Hi, we need a new catalogue product for labs that own the two-armed, seven-axis robot. They teach it by showing it, and want wearable leader arms: two small arms without motors, moved by the operator's hands, each with a trigger for the robot's gripper. About 200 sets a year, mid-priced: not a toy, but a lab should be able to buy several. Labs fix things themselves, so hand tools and few kinds of spares, please.

It has to match the robot. The robot has 220 mm from shoulder to elbow and 216 from elbow to wrist, and our software expects 70% of that. The axes cross at the shoulder, the elbow and the wrist. From a hanging arm, the ranges in degrees are: shoulder forward -80 to 200, shoulder outward -10 to 190, upper arm roll ±90, elbow 0 to 140, forearm roll ±90, wrist pitch ±45, wrist yaw ±90. Read every angle to within a degree. No joint should need more than 0.02 N m to start turning, or people tire and the recordings get jerky. People will lean on the ends of travel, so allow 5 N m there, 50 N from a finger on the trigger, and a 3 g jolt when someone jumps off a stool.

One person must be able to put it on and take it off alone, quickly. Aim for 1.7 kg. It should go into a case with 480 x 300 x 240 mm of room. Power and data come over one cable from the computer's USB-C port, 5 V and no more than 3 W. Whoever runs the session stands facing the wearer and must see its state and control it from there. Indoor use only. We have mills, lathes, a saw and several printers, and we buy in sheet work, casting, moulding, extrusion, grinding, coating, springs, foam and circuit boards. Anything standard can come from the usual catalogues.

---

## What the brief fixes

At 70%, the links are 154 mm and 151 mm. With 92 mm from wrist to grip tip, the reach is 397 mm. Each arm has seven angles and a trigger, so there are sixteen joints to read.

Three loads size the structure:

- **A hand leaning on a stop:** 5 N m at any of the seven joints.
- **A finger:** 50 N on the trigger.
- **A jolt:** 1.7 kg x 9.81 x 3 / 2 = 25 N on each shoulder.

## Main choices

| Question | Taken | Set aside | Why it loses |
|---|---|---|---|
| How it is worn | Two shoulder hooks and a belly pad | Strapped harness | Buckles and adjustment each time it goes on |
| Angle sensing | Magnet on the axis, chip on a fixed board | Potentiometer | A common one turns 270°, the shoulder needs 280°, and it still needs bearings beside it |
| Joint bearing | Two preloaded ball bearings | Plain bushes | 0.05 mm of play over 8 mm becomes 0.05 x 397 / 8 = 2.5 mm at the grip tip |
| Arm members | Carbon tube 12 x 10 | Aluminium tube of that size | About 23 g more over five tubes, and mass is short |
| Forearm | Tube 22.5 mm behind its roll axis | Tube on the axis | See the elbow below |

The arms hang from a hub in front of the chest, 215 mm apart at the shoulders. A touch display in the hub faces the person running the session.

## One joint, sixteen times

Few spares means one encoder module everywhere. It is 25 mm across with four flats, 23 mm apart, and 22 mm long with its cap. It mounts by two ears or by a flat.

Two 8 x 16 x 5 bearings sit 8 mm apart. The housing's shoulder between them is 3.08 mm wide and the brass spacer 3.00, so the rotor's screws draw the inner rings together and take out the shake. A hardened 2 mm pin, 9.7 mm from the axis, runs in an arc groove in the driven link. The stop therefore acts on the link itself and cannot slip the rotor's zero.

- Pin force: 5 / 0.0097 = 515 N.
- It acts 10.4 mm from the far bearing, so the near one takes 515 x 10.4 / 8 = 670 N, against a static rating of 710 N.

That margin is too thin: the hand's own push, 5 / 0.092 = 54 N at the grip tip, acts beyond the near bearing and can take it past its rating. The bearings must be a stronger size, worked out with push and preload, which makes all sixteen modules larger and heavier.

Where an arm joint's module sits by a flat, two spring pins 7 mm apart carry the twist: 5 / 0.007 = 714 N each. The trigger's module has only its two screws. In a tube end, two pins act 11 mm apart in the walls: 455 N each. A pin is good for 1250 N. Where a module hangs by its ears, four M2 screws do that work, with a tongue between the ears to locate it. The slit clamps take out the play.

No motor or reducer exists. Apart from the trigger's spring, the hand supplies all torque, against bearing friction, the lead loops and the arm's own weight.

## An elbow that folds to 140°

At 140° the two links stand 40° apart. A forearm clamp on the axis, ending 26 mm from the elbow, would lie 26 x sin 40° = 17 mm from the upper arm's axis. The two radii add up to 24.5 mm, so they collide. With the tube 22.5 mm behind, the distance is 17 + 22.5 x cos 40° = 34 mm.

At the wrist, a slanted yoke carries the pitch module on the inner side and leaves the crossing point free for the yaw module.

## Leads past a blocked axis

The magnet fills each axis, so leads go round the joints in slack loops held by silicone sleeves at both ends. Four-core leads, 1.6 mm thick, chain the eight boards of an arm.

The shoulder is the hardest. Its lead makes one turn round the module in a 19 mm gap beside the hub. At -80° it winds to 440°: at 13.3 mm radius that is 102 mm, or about 120 mm with the ends. The loop is 153 mm long.

Power: 16 x 25 mA + 200 mA = 0.6 A, or 3 W at 5 V, before the interface board's own draw. The display's software must therefore dim it until it takes 150 mA, which leaves 50 mA for that board. An older port limited to 0.5 A will not do.

## Trigger and grip

A 0.6 mm torsion spring opens the trigger. Its rate is E d⁴ / (64 D n) = 185,000 x 0.13 / (64 x 14 x 2.5) = 10.7 N mm per radian. That gives about 6.5 N mm open and 13 pulled, or about 0.65 N at the finger. A 0.8 mm wire would ask 21 N mm to start, over the 20 allowed. When pulled, the blade seats on the grip, so the finger's 50 N does not go through the stop pin.

## Hanging it on a person

The shoulder pushes up 134 mm behind the hook's root: 25 x 134 = 3400 N mm. A nylon strut of 12 x 9 mm has a bending stiffness of only 1.2 N m². A 5 x 7 mm aluminium rib bonded into its back adds 9.9 N m², and would see 82 MPa if it carried everything.

Each hook folds on a torque hinge behind the crossbar. The wearer's load presses the hook down on the bar, so it cannot fold in use. The belly pad hangs on a carbon spine and takes roughly 18 N x 0.15 m / 0.37 m = 7 N. Two prongs on it catch the forearms when they are let go.

## Materials and processes at 200 sets

| Pieces | Material | Process | What it asks of the shape |
|---|---|---|---|
| Links, clamps, hub core, end plates, neck, crossbar | 6061-T6, anodised | Milled | Rounded pockets, open screw wells |
| Encoder housings | 6061-T6, anodised | Turned, then milled | Bearing seats on one axis |
| Trigger hubs | 6061-T6, anodised | Turned, knurled | Bonded into the trigger, so its screws clamp metal |
| Rotors | 7075-T6 | Turned, drilled | Journal for pressed rings |
| Bearing spacers | Brass C360 | Turned, ground | Width sets the preload |
| Hook ribs | 6061-T6, anodised | Laser cut | Flat outline |
| Hooks, grips, triggers, covers, caps, pad parts | PA12 | Nylon powder printing | Ways out for the powder, inserts for threads |
| Cushion | Foam | Cut flat, formed warm | Even 20 mm |
| Trigger springs | Stainless 301 | Coiled | Two straight legs |
| Boards | FR4 | Placed and reflowed | Close holes centre the sensor |

Moulds for handed grips and hooks would be spread over 200 pieces a year, so those are printed. Tubes, bearings, magnets, pins, hinges, display, sleeves and screws are bought.

## Building and repairing it

Modules are built first. The shoulder units go on the hub core, followed by the back cover, neck, interface board and front with display. The spine and pad come next. Each arm is built from the shoulder down, with its leads threaded as the tubes go in, and hung on the hub. Crossbar and hooks come last. Each trigger can be locked with two M2 screws while its zero is saved.

For service, hex keys free a module, which then pulls off its pins. The elbow is the exception: its two pins sit in blind holes behind the bracket and must be drawn. Pins of 6 mm would end 2 mm inside the bracket and have to be drilled out, so these are 12 mm long: 3 mm sit in the module and 5 in the bracket, and 4 stand out for pliers. The roll module above it has to wait for that too, since the elbow module covers one of its output screws. Every module's bearings are bonded, so the spare is a whole module.

## Check against the brief

| Target | Verdict |
|---|---|
| Link lengths 154 and 151, axes crossing | Met |
| Joint ranges | Met at each joint by its stop groove; near the frame and pad, some ends are reached only with the arm spread, the forearm raised or the hand dipped. To be checked again with the larger modules |
| Angle within 1° | To be tested after calibration |
| 0.02 N m to start | To be tested: the trigger's spring asks about 0.0065 open and 0.013 pulled, and at the other joints the stiffest lead loop takes an estimated 0.007. Whether so light a spring still opens the trigger is to be tested too. If the limit also counts the arm's own weight, it is missed at the shoulder, elbow and wrist; the weak spots give the sum for the shoulder |
| 5 N m on a stop | Missed at the bearing: the stop pin alone loads it to 670 of 710 N, before preload and the hand's own push. To be tested at the tubes: a wall sees 455 / (2 x 1) = 228 MPa under its pin |
| 50 N on the trigger | To be tested |
| 3 g jolt | To be tested: the rib sees about 90 MPa at the real 1.87 kg, and 6061-T6 yields at 240 or more, but the hinge screws sit in nylon |
| 1.7 kg | Missed: about 1.87 kg (hub 340 g, neck and bar 200, pad 205, hooks 180, arms 940), and stronger bearings add to it; see the first question at the end |
| Case 480 x 300 x 240 | Met as drawn: about 426 x 270 x 215 with hooks folded. The larger modules will use up some of the 240 - 215 = 25 mm left in height, so the fit must be measured anew |
| One cable to the computer | Met in the layout: the hub has one opening, for a USB-C plug that brings both power and data. The socket and the interface board's circuit are still to be drawn |
| 5 V, 3 W | To be tested: encoder boards and a fully bright display alone add up to 3.0 W, with nothing to spare. With the display dimmed to 150 mA, 3 - 5 x (0.4 + 0.15) = 0.25 W is left for the interface board; both draws are to be measured, and the display's software, which is not part of this design, must keep it that dim |
| On and off alone | To be tested |
| Control from the front | To be tested: the touch display faces that way, but its software is not part of this design, and the dimmed screen must still be readable from where that person stands |
| Hand tools, few spares | Met for whole modules, except at the elbow and the roll joint above it, where the elbow's pins must first be drawn with pliers by the 4 mm that stand out; the pull and the room beside the lead are to be tested |
| Mid price | Not costed: parts, machining and assembly must be priced at 200 sets before release |

Weak spots:

- The bearing margin at the stops.
- The excess mass.
- No weight balancing: an arm held straight out asks about 4.2 N x 0.24 m = 1 N m of the wearer, fifty times 0.02. If your limit counts weight, the shoulder, elbow and wrist need balancing springs, which are not in the model yet.
- The four M2 inserts that hold each nylon grip. A sideways 5 N m pulls about 185 N on the worst ones. Their pull-out strength in printed nylon must be measured before release, and larger inserts drawn if it falls short.

The model that follows still has the old bearings, and they hold up its release. Would 1.87 kg, plus what the bearings add, still suit you? And does your 0.02 N m include the arm's own weight, or friction alone?

design.py (build123d, millimetres) builds the pieces and their assembly, and ends with product, the parts list, where each made piece names the folder of its shop programs. Its other words: bodies: what moves as one, the first standing still; joins: how the copies of a body hold; joints: a tree, each at 0 in the pose drawn; stops: copies that meet at the end of a range; springs: their two ends; cables: drawn only; order: each copy with the way it comes from, and how far; show: about six seconds of the product at work; stands: false if it is held, hung or bolted down; mounted: what a wall, door or bench holds; yearly: how many are made in a year; spec: the ratings, loads, sizes and flows of such a product; drives: what moves each axis; tools: tool points with their payload. Part 1 of 3:

FILE: design.py
"""Wearable motorless teleoperation leader: two seven-axis arms with triggers on a chest frame."""

import math

from build123d import *


# Skeleton. "Right" is +x, and the wearer stands at +y.
SHOULDER_X = 107.5
SHOULDER_Z = 397
UPPER_ARM = 154
FOREARM = 151
FOREARM_OFFSET = 22.5  # the forearm tube lies behind its roll axis, so that the elbow can fold
TRIGGER_Y, TRIGGER_Z = 50, -69  # from the wrist
# From the hanging pose. The trigger is drawn pulled; let go, its spring opens it.
RANGES = {"J1": (-80, 200), "J2": (-10, 190), "J3": (-90, 90), "J4": (0, 140), "J5": (-90, 90), "J6": (-45, 45), "J7": (-90, 90), "trigger": (0, 35)}
FOLD = 90  # of the hooks

# Screws by size: pitch, clearance hole, counterbore. All go in with low-strength thread locker, which is not listed as a join
PITCH = {2: 0.4, 3: 0.5, 4: 0.7}
CLEAR = {2: 2.2, 3: 3.4, 4: 4.5}
PRINTED_CLEAR = 2.4  # for M2 in sintered pieces
COUNTERBORE = {2: 4.2, 3: 6.2, 4: 8}
INSERT_LENGTH = {2: 4, 3: 6, 4: 5}  # heat-set inserts, 1 mm larger than their thread
LEAD_IN = 0.3
DOWEL_D, DOWEL_LENGTH, DOWEL_DEPTH = 2, 6, 3.2  # coiled spring pins ISO 8750: they locate the links without play and take the stops' torque

# Encoder module: axis z, output face at z = 0, ears on x
MODULE_D, MODULE_FLATS = 25, 23
BOARD_Z, BOARD_T = 14.4, 1.2
EAR_TOP, EAR_INNER, EAR_WIDTH, EAR_R = 18.5, 8.1, 10, 1.5
EAR_SPOTS = [(x, y) for x in (-9.8, 9.8) for y in (-2.8, 2.8)]
EAR_GRIP, EAR_ENGAGED = 4, 4  # under the heads of screws that hold a module by its ears
FLAT_HOLE_Z, FLAT_HOLE_PITCH = 5, 7
FLAT_GRIP, FLAT_ENGAGED = 5, 3  # of screws that hold a module by a flat
DOWEL_ROW = 3.6  # from those screws to the two pins beside them
BOARD_SPOTS, BOARD_HOLE_D, BOARD_PLAY = [(7, 7.7), (-7, -7.7)], 2.1, 0.2  # close holes centre the sensor within 0.1
CHIP_ROOM, CHIP_ROOM_Z = (12.4, 19), 12.8  # pocket under the board
BEARING_BORE, BEARING_D, BEARING_W = 8, 16, 5  # 688ZZ
INNER_RING_D, OUTER_RING_BORE, SHIELD_SUNK = 10.2, 13.8, 0.3
SEAT_D, JOURNAL_D = 16.02, 8.005  # the outer rings slide in with retaining compound, and the inner ones are pressed on k5
MOUTH_D = SEAT_D + 2 * LEAD_IN  # the upper bearing passes between the ears
SPACER_T, SPACER_BORE = 3, BEARING_BORE + 0.1
PRELOAD = 0.04  # each inner ring is drawn so far in from its outer ring; the spacer is ground to suit, until the pair has no shake
GAP = 0.5  # between the housing and the piece that it carries
LAND_D, LAND_DEPTH, RELIEF_D, RELIEF_DEPTH = 11.2, 1, 17.2, 1.3  # the lower bearing stands out into that piece, whose land bears on the inner ring
BEARING_Z = (-GAP - LAND_DEPTH, -GAP - LAND_DEPTH + BEARING_W + SPACER_T)  # of the inner rings
LOWER_SEAT, UPPER_SEAT = BEARING_Z[0] + BEARING_W - PRELOAD, BEARING_Z[1] + PRELOAD
ROTOR_HEAD_T, ROTOR_STUB, ROTOR_STUB_D = 0.8, 0.9, 7.98
ROTOR_END, ROTOR_TOP = BEARING_Z[0] - ROTOR_STUB, BEARING_Z[1] + BEARING_W + ROTOR_HEAD_T
ROTOR_SPOTS, ROTOR_WELL_D = [(-2.2, 0), (2.2, 0)], 10
ROTOR_GRIP, ROTOR_ENGAGED = 4, 4.2
MAGNET_D, MAGNET_T, MAGNET_SEAT_D, MAGNET_Z = 6, 2.5, 6.05, 8.8  # magnetised across its diameter: 40 mT at the sensor's die
PIN_D, PIN_LENGTH, PIN_R, PIN_DEPTH = 2, 8, 9.7, 5.7  # stop pin
PIN_HOLE_D = 2.05  # for retaining compound: a press would distort the bearing seats beside it
GROOVE_W, GROOVE_DEPTH = 2.5, 2.5  # stop groove; its floor clears the longest pin of ISO 8734
PILOT_ROOM = 0.4  # under the rotor's end, so that the screws clamp the inner rings even at the narrowest width of ISO 492
PILOT_DEPTH, PILOT_LEAD_IN = LAND_DEPTH + ROTOR_STUB + PILOT_ROOM, 0.2
TONGUE_W, TONGUE_FLAT, TONGUE_TIP, TONGUE_T = 16.1, 2.8, (2.5, 8.5), 1  # locates a module between its ears, and keeps both plugs in
TONGUE_JAW_W, TONGUE_JAW_R = 6, 5.5  # where it runs on to the board's edge, it clamps the lead
PRINTED_TONGUE_W = 15.7
CAP_T, CAP_GRIP, CAP_SLOT, CAP_SLOT_X = 3.5, 2, (7.5, 1.8), 3.6
KEEPER_T, KEEPER_CHANNEL, KEEPER_PEG = 1.5, (4, 1), (1.5, 2)
BOSS_D = 23

# Carbon tubes, 12 x 10 as sold, and their clamps
TUBE_D, CLAMP_D, CLAMP_FLATS, CLAMP_H = 12, 24, 21, 11
TUBE_BORE, TUBE_SEAT_D, CLAMP_BORE, CLAMP_SLIT = 10, 12.1, 12.02, 1
PINCH_X, PINCH_SEAT = 8.3, 3.5
TUBE_PIN_R = 7.4  # to the middle of the two pins that set each tube end's depth and twist; the lead passes between them
CLAMP_SPOTS, CLAMP_RECESS = [(4.2, -7.7), (-4.2, 7.7)], 3.7  # screws on one diagonal and pins on the other
CLAMP_ENGAGED = 12 - (CLAMP_H - CLAMP_RECESS)

# Where the leads pass through metal and carbon
LEAD_D, LEAD_BEND_R, CORE_D, CORE_BEND_R = 1.6, 4.8, 0.5, 1.55
LEAD_Z, PLUG_MOUTH = (BOARD_Z + BOARD_T + EAR_TOP - TONGUE_T) / 2, 9.3  # a lead leaves its plug so far from the module's output face and axis
LEAD_WINDOW, BUSH_WALL, BUSH_LENGTH, BUSH_PLAY = (9, 5, 2.2), 0.8, 4.5, 0.15  # wide enough for a plug
NOTCH_D, PLUG_HOLE_D = 4, 6  # a plug passes the larger one
SLEEVES = {"Knuckle sleeve": (NOTCH_D, 5.5), "Upper arm sleeve": (TUBE_BORE, 3), "Bridge sleeve": (PLUG_HOLE_D, 8),
           "Forearm sleeve": (TUBE_BORE, 3), "Wrist sleeve": (NOTCH_D, 5.5), "Grip sleeve": (PLUG_HOLE_D + 0.3, 8)}  # diameter and length; the last allows for a sintered hole
SLEEVE_BORE, SLEEVE_SUNK = 1.5, 1  # they grip the lead where it starts to flex
PLUG_SLEEVE, PLUG_SLEEVE_AT = (2.7, EAR_TOP - TONGUE_T - BOARD_Z - BOARD_T, 2), 1.5  # on the jacket behind a plug, as squeezed between board and tongue

# Shoulder, from its centre
J1_FACE, J2_FACE = 22, 8
LINK_FACE, LINK_END, LINK_HALF, LINK_PAD_FROM = 13, 19.5, 9, 8.5
KNUCKLE_TOP, KNUCKLE_R, KNUCKLE_STEP, KNUCKLE_BOTTOM = 11.5, 7, -13, -17.5
KNUCKLE_SOCKET, KNUCKLE_TUBE, KNUCKLE_WINDOW = 4, 3.7, 14  # the stop groove runs out into the window at the side
NOTCH_Z = -15.8  # the lead's way into the tube, from behind; open below, so that no plug must pass

# Elbow, from its centre
J3_FACE, J4_FACE = 18.5, 0
J3_CLAMP_Z = J3_FACE + EAR_TOP + KEEPER_T + 0.2
BRIDGE_W, BRIDGE_T, BRIDGE_EDGE = 18, 8, 0.8
PLATE_T, ELBOW_R = 6, 4
ELBOW_BACK, ELBOW_LEG_FROM, ELBOW_LEG_END, ELBOW_LIP = 14.5, J4_FACE + 0.5, -6, 8
ELBOW_LEG_T, ELBOW_LEDGE = FLAT_GRIP, 9  # below the ledge the leg is thicker, to take the elbow's stops
ELBOW_PIN_LENGTH = 12  # these spring pins stand out 4 mm behind the leg, so that pliers can draw them
HEAD_WEB, HEAD_WEB_R, HEAD_WALL_T, HEAD_CLAMP_Z = (26, 3), 12, 7, -26

# Wrist, from its centre
J5_FACE, J6_FACE, J7_FACE = 33, 21.5, 20.5
CARRIER_Z, CARRIER_T, CARRIER_EDGE = J5_FACE + EAR_TOP, 8.5, 0.5
YOKE_KNEE, YOKE_HEEL, YOKE_HALF = -14.5, -12.5, 9  # where its 45 degree faces leave the plate
YOKE_END, YOKE_TOE = -33, 18
WRIST_FACE, WRIST_HALF, WRIST_ARM_T = 15, 7, 5
MOUNT_FRONT, MOUNT_BACK, MOUNT_TOP, MOUNT_END, MOUNT_CHIN = 31, 38, 9, -47, -21
MOUNT_RIM, MOUNT_NECK_D = 3.5, 20  # behind its rim the head is smaller, to pass the yoke
MOUNT_SPOTS, MOUNT_GRIP = [(x, z) for x in (-4.5, 4.5) for z in (-26, -40)], 4.5

# Grip, from the wrist centre; outlines are (y, z)
GRIP_W, NOSE_W, GRIP_EDGE, GRIP_TIP = 16, 19, 2, -92
GRIP_OUTLINE = [(38, -12), (66, -18), (82, -18), (110, -3), (140, 7), (153, 4), (153, -14), (96, -43), (76, -46), (70, -46), (66, -52.5), (38, -52.5)]
FINGER_SLOT = [(78, -34), (88, -24), (110, -9), (130, -2), (134, -15), (92, -35)]
HANDLE_ROWS = [(54, -34, 25, 6.5, 9), (68, -29, 28, 7.6, 10), (82, -22, 38, 8.6, 10), (96, -11, 37, 9, 9.5), (112, -1, 27, 9, 9.5), (129, 5, 12, 9, 9.5),
               (144, 6.5, 0, 8.8, 9.5), (153, 5.5, -5, 7.5, 8), (157, 5, -5, 4, 4.5)]  # y, z, slope, half width, half thickness
RING_AT, RING_D, RING_BORE = (89, -43.5), 19, 10
NOSE_CURL, NOSE_HEEL, NOSE_GUSSET = [(35, -93), (42, -86), (42, -83)], -81.5, (-59, -56)
DIMPLE_AT, DIMPLE_D = (48, -34), 6
TUNNEL_AT, TUNNEL_EXIT = (-2.5, 48, -15), -48.5  # the trigger's lead runs down inside the grip and out at its side
LIMITER_D, LIMITER_FLANGE = 3.5, (4.6, 0.5)  # brass sleeves take the pull of the trigger module's screws
TRIGGER_FACE, TRIGGER_D, TRIGGER_T = 2.5, 24, 6.5
TRIGGER_HUB_D, TRIGGER_HUB_FLANGE, TRIGGER_WELL_D = 11, (12.6, 0.8), 9.4  # the rotor's screws clamp a knurled metal hub
BLADE_W, BLADE_T, BLADE_LINE = 11, 4, [(9, 12), (22, 8.8), (35, 3)]  # from the trigger's axis
TRIGGER_WEB = [(0, 0), (19, 8.5), (19, 10.5), (9, 13), (0, TRIGGER_D / 2)]
BLADE_SEAT, BLADE_SEAT_W = (59, 69), 12.6  # the grip takes the finger's force here
TRIGGER_OVERRUN = 3  # degrees by which its stop groove outruns that seat
LOCK_SPOTS, LOCK_Z, LOCK_GRIP, LOCK_DEPTH = [(-3.2, 64), (3.2, 64)], -55.3, 4.2, 10  # for two M2 x 12 that hold the trigger during calibration only
SPRING_R, SPRING_WIRE, SPRING_PITCH, SPRING_TURNS, SPRING_Z = 7, 0.6, 0.9, 2.5, -2.4  # greased
SPRING_FIXED_LEG, SPRING_MOVING_LEG, SPRING_START = 15.5, 8, 90  # the long leg stands up behind the grip's gusset
SPRING_PRELOAD = 35  # degrees, with the trigger open: 6.5 N mm there and 13 when pulled
COIL_ROOM, COIL_ROOM_DEPTH, LEG_ROOM, LEG_ROOM_DEPTH = 12.8, 4.8, (50, 152), 2.6  # the coil's mandrel, and the angles that the long leg sweeps

# Hub, from the middle of the shoulder axis
HUB_HALF, HUB_SEAM = SHOULDER_X - J1_FACE - EAR_TOP, 57
HUB_FRONT, HUB_BACK, HUB_TOP, HUB_CHAMFER, HUB_WALL = -19, 26, 28.5, (10, 6.5), 2
HUB_RECESS_Y, HUB_RECESS_HALF, HUB_CHEEK = -10, 30.5, 40
END_EDGE, END_GRIP = 1.5, 7
END_SPOTS = [(y, z) for y in (-4, 10) for z in (-20, 20)]
END_POCKET, END_WINDOW_Y = (-16.5, 16.5, 17), -13.5
CORE_FRONT, CORE_FLOOR, CORE_BACK, CORE_HALF, CORE_FLANGE = -8, 19, 24, 24, 6
CORE_KEY, CORE_KEY_R, CORE_NOTCH, CORE_WINDOW, CORE_WINDOW_X = (2.5, 26), 2.1, (8, 18), (14, 24), 40
END_KEY_DEPTH = CORE_KEY[0] + 0.3
COVER_SPOTS = [(x, z) for x in (-42, 42) for z in (-19, 19)]
DISPLAY_SIDE, DISPLAY_T, DISPLAY_R, DISPLAY_Y, DISPLAY_RIM, SCREEN = 54, 16, 4, -10.5, 1.5, (41, 32)
CAMERA_D, CAMERA_Z = 4, -21
DISPLAY_SPOTS = [(x, z) for x in (-22, 22) for z in (-9, 9)]
DISPLAY_PORT, DISPLAY_PORT_Z = (8.3, 2.5, 6.4), 8  # USB-C, in its left side
DISPLAY_HEADER, DISPLAY_HEADER_X = (5.1, 38.1, 6), 9  # 2 x 15 at 2.54, in its back
DISPLAY_PLUG = (7, 12, 11)  # the moulding of an angled USB-C plug
HUB_BOARD, HUB_BOARD_T, HUB_BOARD_Y, HUB_BOARD_SPOTS = (60, 51), 1.6, 15, [(x, z) for x in (-26, 26) for z in (-19, 19)]
USB_OPENING, USB_Y = (13, 7.5), 11.8  # for the moulding of a USB-C plug
CLIP_AT, CLIP_BORE, CLIP_MOUTH, CLIP_WALL, CLIP_LENGTH = (24, -18), 3.8, 3.2, 1.4, 10  # the computer's 4 mm cable loops up through it and takes no pull to the plug

# Neck, crossbar and spine, from the middle of the shoulder axis
NECK_W, NECK_REGISTER, NECK_BOTTOM, NECK_WINDOW = 24, 1, -20, (14, 12)
NECK_SPOTS = [(x, z) for x in (-7, 7) for z in (-15, 4)]
BAR_HALF, BAR_FRONT, BAR_BACK, BAR_BOTTOM, BAR_TOP, BAR_R, BAR_EDGE = 130, 56, 66, -8, 9, 2, 0.8
BAR_SPOTS, BAR_POCKET = [(-6.5, 0.5), (6.5, 0.5)], (16, 96, 11, 5)
SPINE_Y, SPINE_TOP, SPINE_SEAT = 65.5, -11, 19

# Hooks: x from each hook's middle, z from the top of the crossbar
HOOK_X, HOOK_W, HOOK_T, HOOK_EDGE, STRUT_W = 114.5, 31, 9, 1.5, 12
HOOK_RISE, HOOK_KNEE_R, HOOK_SLOPE, HOOK_STRUT, HOOK_BROW_R, HOOK_CROWN, HOOK_ARCH_R, HOOK_TAIL = 23, 25, 40, 93.5, 35, 33.5, 66, 2
HOOK_ROOT, HOOK_FLARE_R, HOOK_WING, HOOK_TIP_R = 16, 22, 97, 5
RIB_T, RIB_H, RIB_PLAY, RIB_SPAN, RIB_END = 5, 7, 0.2, (15, 105), 150  # an aluminium rib, bonded into the back of the strut, carries the bending
RIB_X = (HOOK_W - STRUT_W) / 2
CROWN_Y, CROWN_Z, CROWN_D, CROWN_T, CROWN_BOSS_D, CROWN_SPOTS = 196, 116, 38, 4, 35, [(0, -11), (0, 11)]
HINGE_PITCH, HINGE_HOLE_Z = 18, 10.5
HINGE_W, HINGE_LEAF, HINGE_T, HINGE_KNUCKLE_D, HINGE_Y = 28, 16, 3, 6, 69.2  # bought torque hinge behind the crossbar

# Belly pad, from the middle of its front face
PAD_Y, PAD_Z = 66, 141.5
PAD_H, PAD_T, PAD_FLAT, PAD_BEND_R, PAD_SWEEP, PAD_WING, CUSHION_T = 68, 6, 34, 70, 28, 51, 20
BRACKET_SIZE, BRACKET_T, BRACKET_R, BRACKET_WINDOW = (68, 53), 12, 11, (46, 27)
BRACKET_SPOTS = [(x, z) for x in (-23, 23) for z in (-13.5, 13.5)]
BRACKET_NECK, BRACKET_TOP = (27, 21), 64
REST_ALONG, REST_BASE, REST_BLOCK, REST_PRONG, REST_SPOTS = 20, (16, 52), (12, 19, 21), (9, 13, 42), [(0, -17.5), (0, 17.5)]
SPARE_ALONG = -3  # a second pair of holes for each rest

UP, DOWN, LEFT, RIGHT, FRONT, BACK = (0, 0, 1), (0, 0, -1), (-1, 0, 0), (1, 0, 0), (0, -1, 0), (0, 1, 0)
ON_BASE = (Align.CENTER, Align.CENTER, Align.MIN)


# ---------------------------------------------------------------- places


def facing(origin, way, x_dir=None):
    """A place whose z axis points that way."""
    return Plane(origin, x_dir=x_dir or (UP if way in (LEFT, RIGHT) else RIGHT), z_dir=way).location


def z_of(place):
    return Plane(place).z_dir


def pattern(place, spots):
    return [place * Pos(x, y) for x, y in spots]


def along_y(y, way, spots):
    """Places at y, for spots given as (x, z)."""
    return [facing((x, y, z), way) for x, z in spots]


def module_place(joint, side=1):
    """Where a joint's module lies, from the centre of its shoulder, elbow or wrist. Its x axis points to the stop pin."""
    origin, way, pin = {
        "J1": ((-J1_FACE, 0, 0), LEFT, UP),
        "J2": ((0, J2_FACE, 0), BACK, (0, 0, -side)),
        "J3": ((0, 0, J3_FACE), UP, LEFT),
        "J4": ((J4_FACE, 0, 0), RIGHT, BACK),
        "J5": ((0, 0, J5_FACE), UP, RIGHT),
        "J6": ((-J6_FACE, 0, 0), LEFT, BACK),
        "J7": ((0, J7_FACE, 0), FRONT, UP),
        "trigger": ((TRIGGER_FACE, TRIGGER_Y, TRIGGER_Z), LEFT, DOWN),
    }[joint]
    return facing(*[(side * x, y, z) for x, y, z in (origin, way, pin)])


def joint_axis(joint, side=1):
    return {"J2": (0, -side, 0), "J3": (0, 0, side), "J5": (0, 0, side), "J7": (0, -side, 0)}.get(joint, LEFT)


def output_face(joint):
    """The face of the driven piece that looks at its module."""
    return module_place(joint) * Pos(0, 0, -GAP)


def groove_arc(joint):
    """Start and size of the stop groove's centre line, so that the pin meets its ends at the ends of the range; the pulled trigger seats first."""
    sense = z_of(module_place(joint)).dot(Vector(joint_axis(joint)))
    first, last = RANGES[joint]
    low, high = sorted(-sense * angle for angle in (first - TRIGGER_OVERRUN if joint == "trigger" else first, last))
    play = math.degrees((GROOVE_W - PIN_D) / 2 / PIN_R)
    return low + play, high - low - 2 * play


def rotor_screws(module):
    return pattern(module * Pos(0, 0, -GAP - ROTOR_GRIP) * Rot(180, 0, 0), ROTOR_SPOTS)


def ear_screws(module, grip=EAR_GRIP):
    return pattern(module * Pos(0, 0, EAR_TOP + grip), EAR_SPOTS)


def flat_screws(unit, way, grip=FLAT_GRIP, z=FLAT_HOLE_Z, flats=MODULE_FLATS):
    """The two screws that go into the flat of a housing which faces that way."""
    middle = unit.position + z_of(unit) * z + Vector(way) * (flats / 2 + grip)
    return pattern(facing(middle, way, z_of(unit)), [(0, -FLAT_HOLE_PITCH / 2), (0, FLAT_HOLE_PITCH / 2)])


def flat_dowels(unit, way):
    """Where two pins cross that flat."""
    return flat_screws(unit, way, 0, FLAT_HOLE_Z + DOWEL_ROW)


def clamp_flat(clamp, way, grip=FLAT_GRIP, row=0):
    """The same for a clamp: its screws, or the row of its pins."""
    return flat_screws(clamp, way, grip, CLAMP_H / 2 + row, CLAMP_FLATS)


def clamp_screws(clamp):
    return [clamp * facing((x, y, CLAMP_RECESS), DOWN) for x, y in CLAMP_SPOTS]


def clamp_holes(clamp):
    """Where those screws enter the piece above the clamp."""
    return shifted(clamp_screws(clamp), CLAMP_RECESS - CLAMP_H)


def clamp_dowels(clamp):
    return pattern(clamp * Pos(0, 0, CLAMP_H), [(-x, y) for x, y in CLAMP_SPOTS])


def tube_pins(centre, ways=(FRONT, BACK)):
    return [centre * facing(Vector(way) * TUBE_PIN_R, way) for way in ways]


def plug_sleeve(module, way, bend=0):
    """The sleeve behind the plug whose lead leaves that way, and bends at once to one side or the other if bend is 1 or -1."""
    mouth = facing(module.position + z_of(module) * LEAD_Z + Vector(way) * PLUG_MOUTH, way, z_of(module))
    half_turn = Rot(bend * math.degrees(PLUG_SLEEVE_AT / LEAD_BEND_R) / 2, 0, 0)
    return mouth * half_turn * Pos(0, 0, PLUG_SLEEVE_AT) * half_turn


def shifted(places, z):
    return [place * Pos(0, 0, z) for place in places]


def flipped(places):
    return [place * Rot(180, 0, 0) for place in places]


PINCH_SCREW = facing((PINCH_X, PINCH_SEAT, CLAMP_H / 2), BACK)
CLAMP_MIDDLE = Pos(0, 0, CLAMP_H / 2)
SHOULDER_CLAMP = Pos(0, 0, KNUCKLE_BOTTOM - CLAMP_H)
J3_CLAMP = Pos(0, 0, J3_CLAMP_Z)
HEAD_CLAMP = Pos(0, FOREARM_OFFSET, HEAD_CLAMP_Z)
WRIST_CLAMP = Pos(0, FOREARM_OFFSET, CARRIER_Z - CLAMP_H)
BRIDGE_SCREWS = flat_screws(module_place("J3"), BACK) + clamp_flat(J3_CLAMP, BACK)
BRIDGE_DOWELS = flat_dowels(module_place("J3"), BACK) + clamp_flat(J3_CLAMP, BACK, 0, DOWEL_ROW)
HEAD_SCREWS, HEAD_DOWELS = clamp_flat(HEAD_CLAMP, FRONT), clamp_flat(HEAD_CLAMP, FRONT, 0, DOWEL_ROW)
CARRIER_PINS = tube_pins(Pos(0, FOREARM_OFFSET, CARRIER_Z + CARRIER_T / 2), (LEFT, RIGHT))
WRIST_NOTCH = facing((0, -CLAMP_FLATS / 2, CLAMP_H - EAR_TOP + LEAD_Z), FRONT)  # in the wrist clamp, in line with the socket of J5
MOUNT_SCREWS = along_y(MOUNT_BACK - MOUNT_GRIP, FRONT, MOUNT_SPOTS)
LOCK_INSERTS = [facing((x, y, LOCK_Z), DOWN) for x, y in LOCK_SPOTS]
END_SCREWS = [facing((HUB_SEAM + END_GRIP, y, z), RIGHT) for y, z in END_SPOTS]
HUB_MODULE = Pos(SHOULDER_X, 0, 0) * module_place("J1")
HINGE_SPOTS = [(-HINGE_PITCH / 2, HINGE_HOLE_Z), (HINGE_PITCH / 2, HINGE_HOLE_Z)]
BAR_HINGE_HOLES = along_y(BAR_BACK, BACK, [(side * HOOK_X + x, BAR_TOP - z) for side in (1, -1) for x, z in HINGE_SPOTS])
CROWN_INSERTS = pattern(Pos(0, CROWN_Y, CROWN_Z), CROWN_SPOTS)
UPPER_TUBE = UPPER_ARM + KNUCKLE_BOTTOM + KNUCKLE_TUBE - J3_CLAMP_Z
FOREARM_TUBE = FOREARM + HEAD_CLAMP_Z + CLAMP_H - (CARRIER_Z - CLAMP_H)
SPINE_TUBE = SHOULDER_Z + SPINE_TOP - (PAD_Z + BRACKET_TOP - SPINE_SEAT)


def wing_place(side):
    """The start of the pad's straight wing: x runs outward along it, and z is the way its front faces."""
    sweep = math.radians(PAD_SWEEP)
    origin = (side * (PAD_FLAT + PAD_BEND_R * math.sin(sweep)), PAD_BEND_R * (1 - math.cos(sweep)), 0)
    return facing(origin, (side * math.sin(sweep), -math.cos(sweep), 0), (side * math.cos(sweep), math.sin(sweep), 0))


PAD_INSERTS = along_y(0, FRONT, BRACKET_SPOTS) + [place for side in (1, -1) for place in pattern(wing_place(side) * Pos(REST_ALONG, 0), REST_SPOTS)]


# ---------------------------------------------------------------- features that many pieces share


def holes(places, d, depth, above=0):
    """Round holes that go depth into each place's -z, and clear what lies up to above over it."""
    with Locations(*shifted(places, -depth)):
        Cylinder(d / 2, depth + above, align=ON_BASE, mode=Mode.SUBTRACT)


def lead_in(places, d, size=LEAD_IN):
    with Locations(*shifted(places, -size)):
        Cone(d / 2, d / 2 + size, size, align=ON_BASE, mode=Mode.SUBTRACT)


def tap_depths(size, engaged):
    """How deep a blind hole is tapped and drilled."""
    run = 1.5 * PITCH[size] + 0.05
    return engaged + run, engaged + 2 * run


def tapped(places, size, engaged):
    thread, drilled = tap_depths(size, engaged)
    holes(places, size, thread)
    holes(places, size - PITCH[size], drilled)


def counterbored(screws, size, grip, deep, clear=None):
    holes(screws, clear or CLEAR[size], grip)
    holes(screws, COUNTERBORE[size], 0, deep)


def insert_holes(places, size):
    holes(places, size + 1, INSERT_LENGTH[size] + 1)


def dowel_holes(places):
    holes(places, DOWEL_D, DOWEL_DEPTH)


def cross_holes(pins):
    """For the pins of a tube end, from outside into the bore."""
    holes(pins, DOWEL_D, DOWEL_LENGTH / 2, DOWEL_LENGTH)


def flatted(d=MODULE_D, flats=MODULE_FLATS):
    """The outline of a module or clamp: a circle with four flats."""
    with BuildSketch() as outline:
        Circle(d / 2)
        Rectangle(flats, flats, mode=Mode.INTERSECT)
    return outline.sketch


def ears(play=0):
    with BuildSketch() as outline:
        with Locations((EAR_INNER + MODULE_D / 2, 0), (-EAR_INNER - MODULE_D / 2, 0)):
            RectangleRounded(MODULE_D + 2 * play, EAR_WIDTH + 2 * play, EAR_R + play)
    return outline.sketch


def tangent_point(radius, x, y):
    """Where the upper tangent from (x, y) touches a circle about the origin."""
    angle = math.atan2(y, x) + math.acos(radius / math.hypot(x, y))
    return radius * math.cos(angle), radius * math.sin(angle)


def tangent_arm(radius, end, half, corner=1.5):
    """A circle with an arm along +x whose sides are tangent to it, and whose end is 2 x half wide."""
    x, y = tangent_point(radius, end, half)
    with BuildSketch() as outline:
        Circle(radius)
        Polygon((x, -y), (end, -half), (end, half), (x, y), align=None)
        fillet(outline.vertices().group_by(Axis.X)[-1], corner)
    return outline.sketch


def corners(sketch, *points):
    return [sketch.vertices().sort_by_distance((x, y, 0))[0] for x, y in points]


def tongue(module, jaws=(), width=TONGUE_W):
    """jaws: the ways, 1 or -1 along the module's y, in which it runs on over a lead's sleeve."""
    half = [(TONGUE_TIP[0], -TONGUE_TIP[1]), (width / 2, -TONGUE_FLAT), (width / 2, TONGUE_FLAT), TONGUE_TIP]
    with BuildSketch() as outline:
        Polygon(*half, *[(-x, -y) for x, y in half], align=None)
        for way in jaws:
            with Locations((0, way * MODULE_FLATS / 4)):
                Rectangle(TONGUE_JAW_W, MODULE_FLATS / 2)
        roots = corners(outline, *[(x, way * TONGUE_TIP[1]) for way in jaws for x in (-TONGUE_JAW_W / 2, TONGUE_JAW_W / 2)])
        fillet([corner for corner in outline.vertices() if corner not in roots], 1)
        if jaws:
            fillet(corners(outline, *[(root.X, root.Y) for root in roots]), TONGUE_JAW_R)
    extrude(module * Pos(0, 0, EAR_TOP) * outline.sketch, -TONGUE_T)


def stop_groove(joint):
    face = output_face(joint)
    with BuildSketch() as groove:
        with BuildLine(mode=Mode.PRIVATE):
            arc = CenterArc((0, 0), PIN_R, *groove_arc(joint))
        SlotArc(arc, GROOVE_W)
    extrude(face * groove.sketch, -GROOVE_DEPTH, dir=z_of(face), mode=Mode.SUBTRACT)


def output_seat(joint, well):
    """What every driven link has: a land for the lower inner ring, the rotor's pilot, two screws at the bottom of a well, and the stop groove."""
    face = output_face(joint)
    holes([face], RELIEF_D, LAND_DEPTH)
    with BuildSketch() as relief:
        Circle(RELIEF_D / 2)
        Circle(LAND_D / 2, mode=Mode.SUBTRACT)
    extrude(face * relief.sketch, -RELIEF_DEPTH, mode=Mode.SUBTRACT)
    holes([face], BEARING_BORE, PILOT_DEPTH)
    lead_in([face * Pos(0, 0, -LAND_DEPTH)], BEARING_BORE, PILOT_LEAD_IN)
    holes(rotor_screws(module_place(joint)), CLEAR[2], ROTOR_GRIP)
    holes([face * Pos(0, 0, -ROTOR_GRIP)], ROTOR_WELL_D, well)
    stop_groove(joint)


def sharp_edges(part):
    """The edges at which two faces meet at more than 30 degrees."""
    faces = {}
    for face in part.faces():
        for edge in face.edges():
            faces.setdefault(edge, []).append(face.normal_at(edge @ 0.5))
    return [edge for edge, normals in faces.items() if normals[0].get_angle(normals[-1]) > 30]


def other_hand(part):
    with BuildPart() as mirrored:
        mirror(part, Plane.YZ)
    return mirrored.part


# ---------------------------------------------------------------- encoder module

HOUSING_FLAT_HOLES = [place for way in (FRONT, BACK, RIGHT) for place in flat_screws(Pos(), way, 0)]
HOUSING_DOWEL_HOLES = [place for way in (FRONT, BACK, RIGHT) for place in flat_dowels(Pos(), way)]
BOARD_HOLES, BOARD_ENGAGED = pattern(Pos(0, 0, BOARD_Z), BOARD_SPOTS), 5 - BOARD_T
PIN_HOLE = facing((PIN_R, 0, 0), DOWN)


def make_encoder_housing():
    with BuildPart() as housing:
        extrude(flatted(), BOARD_Z)
        extrude(flatted() & ears(), EAR_TOP)
        holes([Pos(0, 0, BOARD_Z)], OUTER_RING_BORE, BOARD_Z)
        holes([Pos(0, 0, BOARD_Z)], SEAT_D, BOARD_Z - UPPER_SEAT)
        holes([Pos(0, 0, EAR_TOP)], MOUTH_D, EAR_TOP - CHIP_ROOM_Z)
        holes([Rot(180, 0, 0)], SEAT_D, LOWER_SEAT)
        lead_in([Rot(180, 0, 0)], SEAT_D)
        with BuildSketch(Plane.XY.offset(CHIP_ROOM_Z)):
            SlotOverall(CHIP_ROOM[1], CHIP_ROOM[0], rotation=90)
        extrude(amount=BOARD_Z - CHIP_ROOM_Z, mode=Mode.SUBTRACT)
        lead_in([Pos(0, 0, CHIP_ROOM_Z)], SEAT_D)
        holes([PIN_HOLE], PIN_HOLE_D, PIN_DEPTH)
        tapped(ear_screws(Pos(), 0), 2, EAR_ENGAGED)
        tapped(BOARD_HOLES, 2, BOARD_ENGAGED)
        tapped(HOUSING_FLAT_HOLES, 2, FLAT_ENGAGED)
        dowel_holes(HOUSING_DOWEL_HOLES)
    return housing.part


ROTOR_HOLES = pattern(facing((0, 0, ROTOR_END), DOWN), ROTOR_SPOTS)


def make_encoder_rotor():
    end, head, floor = ROTOR_END, ROTOR_TOP - ROTOR_HEAD_T, MAGNET_Z
    stub, journal = ROTOR_STUB_D / 2, JOURNAL_D / 2
    with BuildPart() as rotor:
        with BuildSketch(Plane.XZ):
            Polygon((0, end), (stub - PILOT_LEAD_IN, end), (stub, end + PILOT_LEAD_IN), (stub, BEARING_Z[0] - 0.3), (journal, BEARING_Z[0]), (journal, head), (INNER_RING_D / 2, head),
                    (INNER_RING_D / 2, ROTOR_TOP), (MAGNET_SEAT_D / 2, ROTOR_TOP), (MAGNET_SEAT_D / 2, floor), (0, floor), align=None)
        revolve(axis=Axis.Z)
        tapped(ROTOR_HOLES, 2, ROTOR_ENGAGED)
    return rotor.part


def make_bearing_spacer():
    with BuildPart() as spacer:
        Cylinder(INNER_RING_D / 2, SPACER_T, align=ON_BASE)
        Hole(SPACER_BORE / 2)
    return spacer.part


def encoder_board_outline():
    with BuildSketch() as outline:
        add(flatted())
        add(ears(BOARD_PLAY), mode=Mode.SUBTRACT)
    return outline.sketch


def make_encoder_board():
    with BuildPart() as board:
        extrude(encoder_board_outline(), BOARD_T)
        with Locations(*BOARD_SPOTS):
            Hole(BOARD_HOLE_D / 2)
    return board.part


def make_encoder_cap():
    with BuildPart() as cap:
        with BuildSketch(Plane.XY.offset(EAR_TOP)):
            Circle(MODULE_D / 2)
            Rectangle(MODULE_D, MODULE_FLATS, mode=Mode.INTERSECT)
        extrude(amount=CAP_T)
        chamfer(cap.edges().group_by(Axis.Z)[-1], 0.6)
        tongue(Pos(), (1, -1), PRINTED_TONGUE_W)
        with BuildSketch(Plane.XY.offset(EAR_TOP + CAP_T)):
            with Locations((-CAP_SLOT_X, 0), (CAP_SLOT_X, 0)):
                SlotOverall(*CAP_SLOT, rotation=90)
        extrude(amount=-CAP_T - TONGUE_T, mode=Mode.SUBTRACT)
        with BuildSketch(Plane.XY.offset(EAR_TOP + CAP_GRIP)):
            for x, y in EAR_SPOTS:
                SlotCenterPoint((1.5 * x, y), (x, y), COUNTERBORE[2])
        extrude(amount=CAP_T, mode=Mode.SUBTRACT)
        holes(ear_screws(Pos(), CAP_GRIP), PRINTED_CLEAR, CAP_GRIP)
    return cap.part


def make_plug_keeper():
    """Lies on the ears of J3 and closes the tube above; the incoming cores run forward in its channel."""
    (width, depth), (peg_d, peg_length) = KEEPER_CHANNEL, KEEPER_PEG
    with BuildPart() as keeper:
        extrude(Pos(0, 0, EAR_TOP) * flatted(MODULE_D, MODULE_FLATS - 0.4), KEEPER_T)
        tongue(Pos(), (), PRINTED_TONGUE_W)
        with Locations(*pattern(Pos(0, 0, EAR_TOP - peg_length), EAR_SPOTS[::3])):
            Cylinder(peg_d / 2, peg_length, align=ON_BASE)
        with Locations((0, 0, EAR_TOP + KEEPER_T)):
            Box(width, MODULE_D, depth, align=(Align.CENTER, Align.CENTER, Align.MAX), mode=Mode.SUBTRACT)
        with Locations(*[(0, way * (TONGUE_TIP[1] + width / 2), EAR_TOP) for way in (1, -1)]):
            Box(width, width, KEEPER_T, align=ON_BASE, mode=Mode.SUBTRACT)
    return keeper.part


def make_plug_sleeve():
    width, height, length = PLUG_SLEEVE
    with BuildPart() as sleeve:
        with BuildSketch():
            SlotOverall(width, height, rotation=90)
            Circle(SLEEVE_BORE / 2, mode=Mode.SUBTRACT)
        extrude(amount=length / 2, both=True)
    return sleeve.part


# Bought bearings, magnets and pins are drawn without their chamfers


def make_bearing_inner_ring():
    with BuildPart() as ring:
        Cylinder(INNER_RING_D / 2, BEARING_W, align=ON_BASE)
        Hole(BEARING_BORE / 2)
    return ring.part


def make_bearing_outer_ring():
    """With the balls and both shields."""
    with BuildPart() as ring:
        Cylinder(BEARING_D / 2, BEARING_W, align=ON_BASE)
        Hole(INNER_RING_D / 2 + 0.05)
        holes([Pos(0, 0, BEARING_W), Rot(180, 0, 0)], OUTER_RING_BORE, SHIELD_SUNK)
    return ring.part


def make_magnet():
    with BuildPart() as magnet:
        Cylinder(MAGNET_D / 2, MAGNET_T, align=ON_BASE)
    return magnet.part


def make_stop_pin():
    with BuildPart() as pin:
        Cylinder(PIN_D / 2, PIN_LENGTH, align=ON_BASE)
    return pin.part


# ---------------------------------------------------------------- arm

CLAMP_FLAT_HOLES = clamp_flat(Pos(), FRONT, 0) + clamp_flat(Pos(), BACK, 0)
CLAMP_DOWEL_HOLES = clamp_flat(Pos(), FRONT, 0, DOWEL_ROW) + clamp_flat(Pos(), BACK, 0, DOWEL_ROW)
NOTCH_DEPTH = (CLAMP_FLATS - TUBE_BORE) / 2


def slit_collar():
    """What the three kinds of clamp share."""
    with BuildPart() as clamp:
        extrude(flatted(CLAMP_D, CLAMP_FLATS), CLAMP_H)
        Hole(CLAMP_BORE / 2)
        lead_in([Pos(0, 0, CLAMP_H), Rot(180, 0, 0)], CLAMP_BORE)
        Box(CLAMP_D, CLAMP_SLIT, CLAMP_H, align=(Align.MIN, Align.CENTER, Align.MIN), mode=Mode.SUBTRACT)
        with BuildSketch(Plane(PINCH_SCREW)):  # open seat for the pinch screw's head
            SlotCenterPoint((4, 0), (0, 0), COUNTERBORE[2])
        extrude(amount=CLAMP_D / 2, mode=Mode.SUBTRACT)
        holes([PINCH_SCREW], CLEAR[2], PINCH_SEAT)
        holes([PINCH_SCREW], 2, CLAMP_D)
    return clamp.part


def make_tube_clamp():
    """Held by a flat, above and below the elbow."""
    with BuildPart() as clamp:
        add(slit_collar())
        tapped(CLAMP_FLAT_HOLES, 2, FLAT_ENGAGED)
        dowel_holes(CLAMP_DOWEL_HOLES)
        cross_holes(tube_pins(CLAMP_MIDDLE))
    return clamp.part


def make_shoulder_clamp():
    with BuildPart() as clamp:
        add(slit_collar())
        counterbored(clamp_screws(Pos()), 2, CLAMP_H, CLAMP_RECESS)
        dowel_holes(clamp_dowels(Pos()))
        cross_holes(tube_pins(CLAMP_MIDDLE))
    return clamp.part


def make_wrist_clamp():
    with BuildPart() as clamp:
        add(slit_collar())
        counterbored(clamp_screws(Pos()), 2, CLAMP_H, CLAMP_RECESS)
        with BuildSketch(Plane(WRIST_NOTCH)):
            SlotCenterPoint((0, NOTCH_D), (0, 0), NOTCH_D)
        extrude(amount=-NOTCH_DEPTH, mode=Mode.SUBTRACT)
    return clamp.part


def make_dowel(length=DOWEL_LENGTH):
    """ISO 8750, as it sits in its hole; its coil is drawn solid"""
    with BuildPart() as pin:
        Cylinder(DOWEL_D / 2, length)
    return pin.part


def make_carbon_tube(length):
    with BuildPart() as tube:
        Cylinder(TUBE_D / 2, length, align=ON_BASE)
        Hole(TUBE_BORE / 2)
    return tube.part


def make_upper_arm_tube():
    with BuildPart() as tube:
        add(make_carbon_tube(UPPER_TUBE))
        with BuildSketch(Plane.XZ):
            SlotCenterPoint((0, UPPER_TUBE), (0, UPPER_TUBE + NOTCH_Z - KNUCKLE_BOTTOM - KNUCKLE_TUBE), NOTCH_D)
        extrude(amount=-TUBE_D, mode=Mode.SUBTRACT)
        cross_holes(tube_pins(CLAMP_MIDDLE) + tube_pins(Pos(0, 0, UPPER_TUBE - KNUCKLE_TUBE - CLAMP_H / 2)))
    return tube.part


def make_forearm_tube():
    with BuildPart() as tube:
        add(make_carbon_tube(FOREARM_TUBE))
        with BuildSketch(Plane(WRIST_NOTCH)):  # a plug passes on edge
            with Locations((0, (PLUG_HOLE_D - NOTCH_D) / 2)):
                SlotOverall(PLUG_HOLE_D, NOTCH_D, rotation=90)
        extrude(amount=-CLAMP_FLATS / 2, mode=Mode.SUBTRACT)
        cross_holes([WRIST_CLAMP.inverse() * pin for pin in CARRIER_PINS] + tube_pins(Pos(0, 0, FOREARM_TUBE - CLAMP_H / 2)))
    return tube.part


def make_lead_bush():
    """Lines a window; its mouth is at z = 0."""
    with BuildPart() as bush:
        with BuildSketch():
            for inset, mode in ((BUSH_PLAY, Mode.ADD), (BUSH_PLAY + BUSH_WALL, Mode.SUBTRACT)):
                RectangleRounded(LEAD_WINDOW[0] - 2 * inset, LEAD_WINDOW[1] - 2 * inset, LEAD_WINDOW[2] - inset, mode=mode)
        extrude(amount=-BUSH_LENGTH)
    return bush.part


def make_lead_sleeve(d, length):
    with BuildPart() as sleeve:
        Cylinder(d / 2, length, align=(Align.CENTER, Align.CENTER, Align.MAX))
        Hole(SLEEVE_BORE / 2)
    return sleeve.part


def link_pad(joint, face, half):
    """The pad of a shoulder or wrist link, to which the next module is pinned and screwed by its flat."""
    with BuildSketch() as pad:
        with Locations(((LINK_PAD_FROM + LINK_END) / 2, 0)):
            RectangleRounded(LINK_END - LINK_PAD_FROM, 2 * half, 1.5)
    extrude(Plane.YZ.offset(-face) * pad.sketch, face - MODULE_FLATS / 2)
    counterbored(flat_screws(module_place(joint), LEFT), 2, FLAT_GRIP, J1_FACE)
    dowel_holes(flipped(flat_dowels(module_place(joint), LEFT)))


def make_shoulder_link_right():
    with BuildPart() as link:
        extrude(Plane.YZ.offset(-LINK_FACE) * tangent_arm(BOSS_D / 2, LINK_END, LINK_HALF), LINK_FACE + GAP - J1_FACE)
        link_pad("J2", LINK_FACE, LINK_HALF)
        output_seat("J1", J1_FACE)
    return link.part


def make_shoulder_link_left():
    return other_hand(make_shoulder_link_right())


KNUCKLE_SEAT, KNUCKLE_NOTCH = facing((0, 0, KNUCKLE_BOTTOM), DOWN), facing((0, CLAMP_FLATS / 2, NOTCH_Z), BACK)


def make_shoulder_knuckle():
    with BuildPart() as knuckle:
        extrude(Pos(0, 0, KNUCKLE_BOTTOM) * flatted(CLAMP_D, CLAMP_FLATS), KNUCKLE_TOP - KNUCKLE_BOTTOM)
        with BuildSketch(Plane.XZ) as front:
            with Locations((0, KNUCKLE_TOP)):
                Rectangle(CLAMP_FLATS, 2 * CLAMP_D, align=(Align.CENTER, Align.MAX))
            fillet(front.vertices().group_by(Axis.Y)[-1], KNUCKLE_R)
        extrude(amount=CLAMP_D, both=True, mode=Mode.INTERSECT)
        with Locations((0, J2_FACE - GAP, KNUCKLE_STEP)):
            Box(CLAMP_D, CLAMP_D, 2 * CLAMP_D, align=(Align.CENTER, Align.MIN, Align.MIN), mode=Mode.SUBTRACT)
        output_seat("J2", CLAMP_D)
        with BuildSketch(Plane.XZ.offset(GAP - J2_FACE)):
            Rectangle(CLAMP_D, KNUCKLE_WINDOW, align=(Align.MAX, Align.CENTER))
            Circle(PIN_R, mode=Mode.SUBTRACT)
        extrude(amount=GROOVE_DEPTH, mode=Mode.SUBTRACT)
        holes([KNUCKLE_SEAT], TUBE_SEAT_D, KNUCKLE_SOCKET)
        lead_in([KNUCKLE_SEAT], TUBE_SEAT_D)
        holes([KNUCKLE_NOTCH], NOTCH_D, NOTCH_DEPTH)
        tapped(clamp_holes(SHOULDER_CLAMP), 2, CLAMP_ENGAGED)
        dowel_holes(flipped(clamp_dowels(SHOULDER_CLAMP)))
    return knuckle.part


BRIDGE_BACK = MODULE_FLATS / 2 + BRIDGE_T
BRIDGE_HOLE = facing((0, BRIDGE_BACK, J3_FACE + LEAD_Z), BACK)


def make_upper_arm_bridge():
    bottom, top = J3_FACE + 0.5, J3_CLAMP_Z + CLAMP_H
    with BuildPart() as bridge:
        with BuildSketch(Plane.XZ.offset(-BRIDGE_BACK)):
            with Locations((0, (bottom + top) / 2)):
                RectangleRounded(BRIDGE_W, top - bottom, 1)
        extrude(amount=BRIDGE_BACK - CLAMP_FLATS / 2)
        chamfer(bridge.faces().sort_by(Axis.Y)[-1].outer_wire().edges(), BRIDGE_EDGE)
        with Locations((0, MODULE_FLATS / 2, J3_CLAMP_Z)):  # the module is wider than the clamp
            Box(MODULE_D, BRIDGE_T, top, align=(Align.CENTER, Align.MAX, Align.MAX), mode=Mode.SUBTRACT)
        counterbored(BRIDGE_SCREWS, 2, FLAT_GRIP, BRIDGE_T)
        dowel_holes(flipped(BRIDGE_DOWELS))
        holes([BRIDGE_HOLE], PLUG_HOLE_D, BRIDGE_T)
    return bridge.part


def make_elbow_bracket_right():
    half, top, leg_from = MODULE_FLATS / 2, J3_FACE - GAP, ELBOW_LEG_FROM
    back, under = half + ELBOW_LEG_T, top - PLATE_T
    with BuildPart() as bracket:
        with BuildSketch(Plane.XY.offset(ELBOW_LEG_END)) as plan:
            Polygon((-half, -half), (half, -half), (half, back), (leg_from, back), (-half, half - 1), align=None)
            fillet(corners(plan, (-half, -half), (half, -half), (-half, half)), ELBOW_R)
            fillet(corners(plan, (half, back)), 1.5)
        extrude(amount=top - ELBOW_LEG_END)
        with Locations((leg_from, 0, under)):
            Box(MODULE_D, 2 * MODULE_D, MODULE_D, align=(Align.MAX, Align.CENTER, Align.MAX), mode=Mode.SUBTRACT)
        with Locations((0, ELBOW_BACK, ELBOW_LEDGE)):
            Box(2 * MODULE_D, MODULE_D, MODULE_D, align=(Align.CENTER, Align.MIN, Align.MIN), mode=Mode.SUBTRACT)
        with BuildSketch(Plane.YZ) as bed:  # the cradle in which the elbow module lies
            Circle(MODULE_D / 2 + 0.5)
            Rectangle(MODULE_FLATS, 2 * under, mode=Mode.INTERSECT)
            fillet(bed.vertices(), 3.2)
            Polygon((-half, ELBOW_LIP), (-half, -half), (half, -half), (half, 0), (0, ELBOW_LIP), align=None)
        extrude(amount=MODULE_D, mode=Mode.SUBTRACT)
        output_seat("J3", MODULE_D)
        holes(flat_screws(module_place("J4"), BACK), CLEAR[2], ELBOW_LEG_T)
        holes(flat_dowels(module_place("J4"), BACK), DOWEL_D, 0, ELBOW_LEG_T)
    return bracket.part


def make_elbow_bracket_left():
    return other_hand(make_elbow_bracket_right())

def make_forearm_head_right():
    half, r, clamp_top = CLAMP_FLATS / 2, BOSS_D / 2, HEAD_CLAMP_Z + CLAMP_H
    seat = FOREARM_OFFSET - half
    front, under = seat - HEAD_WALL_T, clamp_top + 2
    with BuildPart() as head:
        with BuildSketch(Plane.YZ.offset(-half)) as side:
            Circle(r)
            Polygon(tangent_point(r, *HEAD_WEB), (0, 0), (front, 0), (front, HEAD_CLAMP_Z), (seat, HEAD_CLAMP_Z), (seat, under), (HEAD_WEB[0], under), HEAD_WEB, align=None)
            fillet(corners(side, HEAD_WEB), HEAD_WEB_R)
            fillet(corners(side, (front, -r), (seat, under)), 2)
        extrude(amount=half + J4_FACE - GAP)
        with Locations((-half, front, HEAD_CLAMP_Z)):
            Box(CLAMP_FLATS, HEAD_WALL_T, CLAMP_H, align=Align.MIN)
        output_seat("J4", MODULE_D)
        counterbored(HEAD_SCREWS, 2, FLAT_GRIP, HEAD_WALL_T)
        dowel_holes(flipped(HEAD_DOWELS))
    return head.part


def make_forearm_head_left():
    return other_hand(make_forearm_head_right())


CARRIER_SEAT = Pos(0, FOREARM_OFFSET, CARRIER_Z + CARRIER_T)


def make_wrist_carrier():
    with BuildPart() as carrier:
        with BuildSketch(Plane.XY.offset(CARRIER_Z)):
            with Locations((0, 0), (0, FOREARM_OFFSET)):
                add(flatted())
            Rectangle(MODULE_FLATS, FOREARM_OFFSET, align=(Align.CENTER, Align.MIN))
        extrude(amount=CARRIER_T)
        chamfer(carrier.edges().group_by(Axis.Z)[-1], CARRIER_EDGE)
        tongue(module_place("J5"), [-1])
        holes([CARRIER_SEAT], TUBE_SEAT_D, CARRIER_T)
        lead_in([CARRIER_SEAT], TUBE_SEAT_D)
        with BuildSketch(Plane.XY.offset(CARRIER_Z + EAR_GRIP)):
            for x, y in EAR_SPOTS:
                SlotCenterPoint((1.5 * x, y), (x, y), COUNTERBORE[2])
        extrude(amount=CARRIER_T, mode=Mode.SUBTRACT)
        holes(ear_screws(module_place("J5")), CLEAR[2], EAR_GRIP)
        tapped(clamp_holes(WRIST_CLAMP), 2, CLAMP_ENGAGED)
        cross_holes(CARRIER_PINS)
    return carrier.part


YOKE_TOP = J5_FACE - GAP
YOKE_OUTER_SLOPE = [(YOKE_KNEE, 0, YOKE_TOP), (YOKE_KNEE - YOKE_TOP + YOKE_TOE, 0, YOKE_TOE)]
YOKE_INNER_SLOPE = [(-J6_FACE, 0, YOKE_TOP - PLATE_T - J6_FACE - YOKE_HEEL), (YOKE_HEEL, 0, YOKE_TOP - PLATE_T)]


def make_wrist_yoke():
    foot = MODULE_FLATS / 2
    with BuildPart() as yoke:
        extrude(Pos(0, 0, foot) * Rot(0, 0, 180) * tangent_arm(MODULE_D / 2, -YOKE_END, YOKE_HALF), YOKE_TOP - foot)
        with BuildSketch(Plane.XZ):
            Polygon((MODULE_D, YOKE_TOP), *[(x, z) for x, _, z in YOKE_OUTER_SLOPE], (YOKE_END, YOKE_TOE), (YOKE_END, foot), (-J6_FACE, foot),
                    *[(x, z) for x, _, z in YOKE_INNER_SLOPE], (MODULE_D, YOKE_TOP - PLATE_T), align=None)
        extrude(amount=MODULE_FLATS / 2, both=True, mode=Mode.INTERSECT)
        output_seat("J5", PLATE_T)
        counterbored(flat_screws(module_place("J6"), UP), 2, FLAT_GRIP, MODULE_D)
        dowel_holes(flipped(flat_dowels(module_place("J6"), UP)))
    return yoke.part


def make_wrist_link():
    with BuildPart() as link:
        extrude(Plane.YZ.offset(-WRIST_FACE) * tangent_arm(BOSS_D / 2, LINK_END, WRIST_HALF), -WRIST_ARM_T)
        with BuildSketch(Plane.YZ.offset(-WRIST_FACE)):
            Circle(BOSS_D / 2)
        extrude(amount=WRIST_FACE + GAP - J6_FACE)
        link_pad("J7", WRIST_FACE, WRIST_HALF)
        output_seat("J6", J6_FACE)
    return link.part


def make_grip_mount():
    with BuildPart() as mount:
        with BuildSketch(Plane.XZ.offset(-J7_FACE - GAP)):
            add(tangent_arm(BOSS_D / 2, -MOUNT_CHIN, GRIP_W / 2, 7), rotation=-90)
        extrude(amount=J7_FACE + GAP - MOUNT_FRONT)
        with BuildSketch(Plane.XZ.offset(-J7_FACE - GAP - MOUNT_RIM)):
            Circle(BOSS_D)
            SlotCenterPoint((0, MOUNT_CHIN), (0, 0), MOUNT_NECK_D, mode=Mode.SUBTRACT)
        extrude(amount=-MOUNT_FRONT, mode=Mode.SUBTRACT)
        with BuildSketch(Plane.XZ.offset(-MOUNT_FRONT)) as plate:
            with Locations((0, MOUNT_TOP)):
                Rectangle(GRIP_W, MOUNT_TOP - MOUNT_END, align=(Align.CENTER, Align.MAX))
            fillet(plate.vertices().group_by(Axis.Y)[-1], GRIP_W / 2 - 1)
        extrude(amount=MOUNT_FRONT - MOUNT_BACK)
        output_seat("J7", MOUNT_BACK)
        counterbored(MOUNT_SCREWS, 2, MOUNT_GRIP, MOUNT_BACK - MOUNT_FRONT - MOUNT_GRIP)
    return mount.part


def blade_arc():
    with BuildLine(mode=Mode.PRIVATE):
        return ThreePointArc(*BLADE_LINE)


def make_grip_right():
    seat, under, trigger, blade = TRIGGER_Y - MODULE_FLATS / 2, GRIP_OUTLINE[-1][1], module_place("trigger"), blade_arc()
    spring_seat = TRIGGER_Y - SPRING_R - SPRING_WIRE / 2
    gusset = [(seat, NOSE_HEEL), (seat, NOSE_GUSSET[0]), (spring_seat, NOSE_GUSSET[1]), (spring_seat, under + 2)]
    with BuildPart() as nose:
        with BuildSketch(Plane.YZ) as side:
            Polygon((seat, MOUNT_END - 0.2), (MOUNT_FRONT, MOUNT_END - 0.2), (MOUNT_FRONT, GRIP_TIP - 1), *NOSE_CURL, *gusset, align=None)
        extrude(amount=NOSE_W, both=True)
        with BuildSketch(Plane.XZ) as front:
            Polygon((-GRIP_W / 2, MOUNT_END), (-NOSE_W / 2, MOUNT_END - 12), (-NOSE_W / 2, GRIP_TIP), (NOSE_W / 2, GRIP_TIP), (NOSE_W / 2, MOUNT_END - 12), (GRIP_W / 2, MOUNT_END), align=None)
            fillet(front.vertices().group_by(Axis.Y)[0], NOSE_W / 2 - 0.5)
        extrude(amount=-TRIGGER_Y, mode=Mode.INTERSECT)
        fillet([edge for edge in nose.faces().sort_by(Axis.Y)[0].edges() if edge.center().Z < MOUNT_END - 1], GRIP_EDGE)
    with BuildPart() as grip:
        with BuildSketch(Plane.YZ) as side:  # frame and finger guard
            Polygon(*GRIP_OUTLINE[::-1], align=None)
            with Locations(RING_AT):
                Circle(RING_D / 2)
            fillet(corners(side, *GRIP_OUTLINE[1:-1]), 3)
            with BuildSketch(mode=Mode.SUBTRACT) as slot:
                Polygon(*FINGER_SLOT[::-1], align=None)
                fillet(slot.vertices(), 3)
        extrude(amount=GRIP_W / 2, both=True)
        fillet([edge for edge in grip.edges() if abs(edge.center().X) > 1 and edge.center().Y > MOUNT_BACK + 0.1], GRIP_EDGE)
        for y, z, slope, half_width, half_thickness in HANDLE_ROWS:
            with BuildSketch(Plane((0, y, z), x_dir=RIGHT, z_dir=(0, math.cos(math.radians(slope)), math.sin(math.radians(slope))))):
                Ellipse(half_width, half_thickness)
        loft()
        add(nose.part)
        with BuildSketch(Plane.YZ):  # the seat of the trigger's blade
            with Locations((BLADE_SEAT[0], under - 2)):
                Rectangle(BLADE_SEAT[1] - BLADE_SEAT[0], 16, align=(Align.MIN, Align.CENTER))
            with Locations(blade.arc_center + Vector(TRIGGER_Y, TRIGGER_Z)):
                Circle(blade.radius + BLADE_T / 2, mode=Mode.SUBTRACT)
        extrude(amount=BLADE_SEAT_W / 2, both=True)
        holes([facing((GRIP_W, *RING_AT), RIGHT)], RING_BORE, 2 * GRIP_W)
        lead_in([facing((side * GRIP_W / 2, *DIMPLE_AT), (side, 0, 0)) for side in (-1, 1)], DIMPLE_D, 0.8)
        holes([trigger], TRIGGER_D + 1.4, GRIP_W)
        holes(flat_screws(trigger, FRONT), LIMITER_D + 0.2, FLAT_GRIP)
        holes(flat_screws(trigger, FRONT), LIMITER_FLANGE[0] + 0.4, LIMITER_FLANGE[1], MOUNT_FRONT)
        holes([Pos(TUNNEL_AT)], PLUG_HOLE_D, TUNNEL_AT[2] - under, PLUG_HOLE_D)
        with BuildSketch(Plane.YZ.offset(TUNNEL_AT[0])):  # the tunnel's way out
            SlotCenterPoint((TUNNEL_AT[1], under), (TUNNEL_AT[1], TUNNEL_EXIT), NOTCH_D)
        extrude(amount=-GRIP_W / 2, mode=Mode.SUBTRACT)
        insert_holes(shifted(MOUNT_SCREWS, -MOUNT_GRIP), 2)
        holes(LOCK_INSERTS, 3, INSERT_LENGTH[2] + 1, LOCK_GRIP)
        holes(LOCK_INSERTS, PRINTED_CLEAR, LOCK_DEPTH)
    return grip.part


def make_grip_left():
    return other_hand(make_grip_right())


def make_limiter():
    flange_d, flange_t = LIMITER_FLANGE
    with BuildPart() as limiter:
        for d, length in ((flange_d, flange_t), (LIMITER_D, FLAT_GRIP)):
            Cylinder(d / 2, length, align=(Align.CENTER, Align.CENTER, Align.MAX))
        Hole(CLEAR[2] / 2)
    return limiter.part


TRIGGER_HUB_END = -GAP - TRIGGER_T


def make_trigger_hub():
    """About its module's axis."""
    land, (flange_d, flange_t) = Pos(0, 0, BEARING_Z[0]), TRIGGER_HUB_FLANGE
    with BuildPart() as hub:
        with Locations(land):
            for d, length in ((flange_d, flange_t), (TRIGGER_HUB_D, BEARING_Z[0] - TRIGGER_HUB_END)):
                Cylinder(d / 2, length, align=(Align.CENTER, Align.CENTER, Align.MAX))
        holes([land], BEARING_BORE, PILOT_DEPTH - LAND_DEPTH)
        lead_in([land], BEARING_BORE, PILOT_LEAD_IN)
        holes([Pos(0, 0, -GAP - ROTOR_GRIP)], TRIGGER_WELL_D, TRIGGER_T)
        holes(rotor_screws(Pos()), CLEAR[2], ROTOR_GRIP)
    return hub.part


SPRING_END = SPRING_START - 360 * SPRING_TURNS
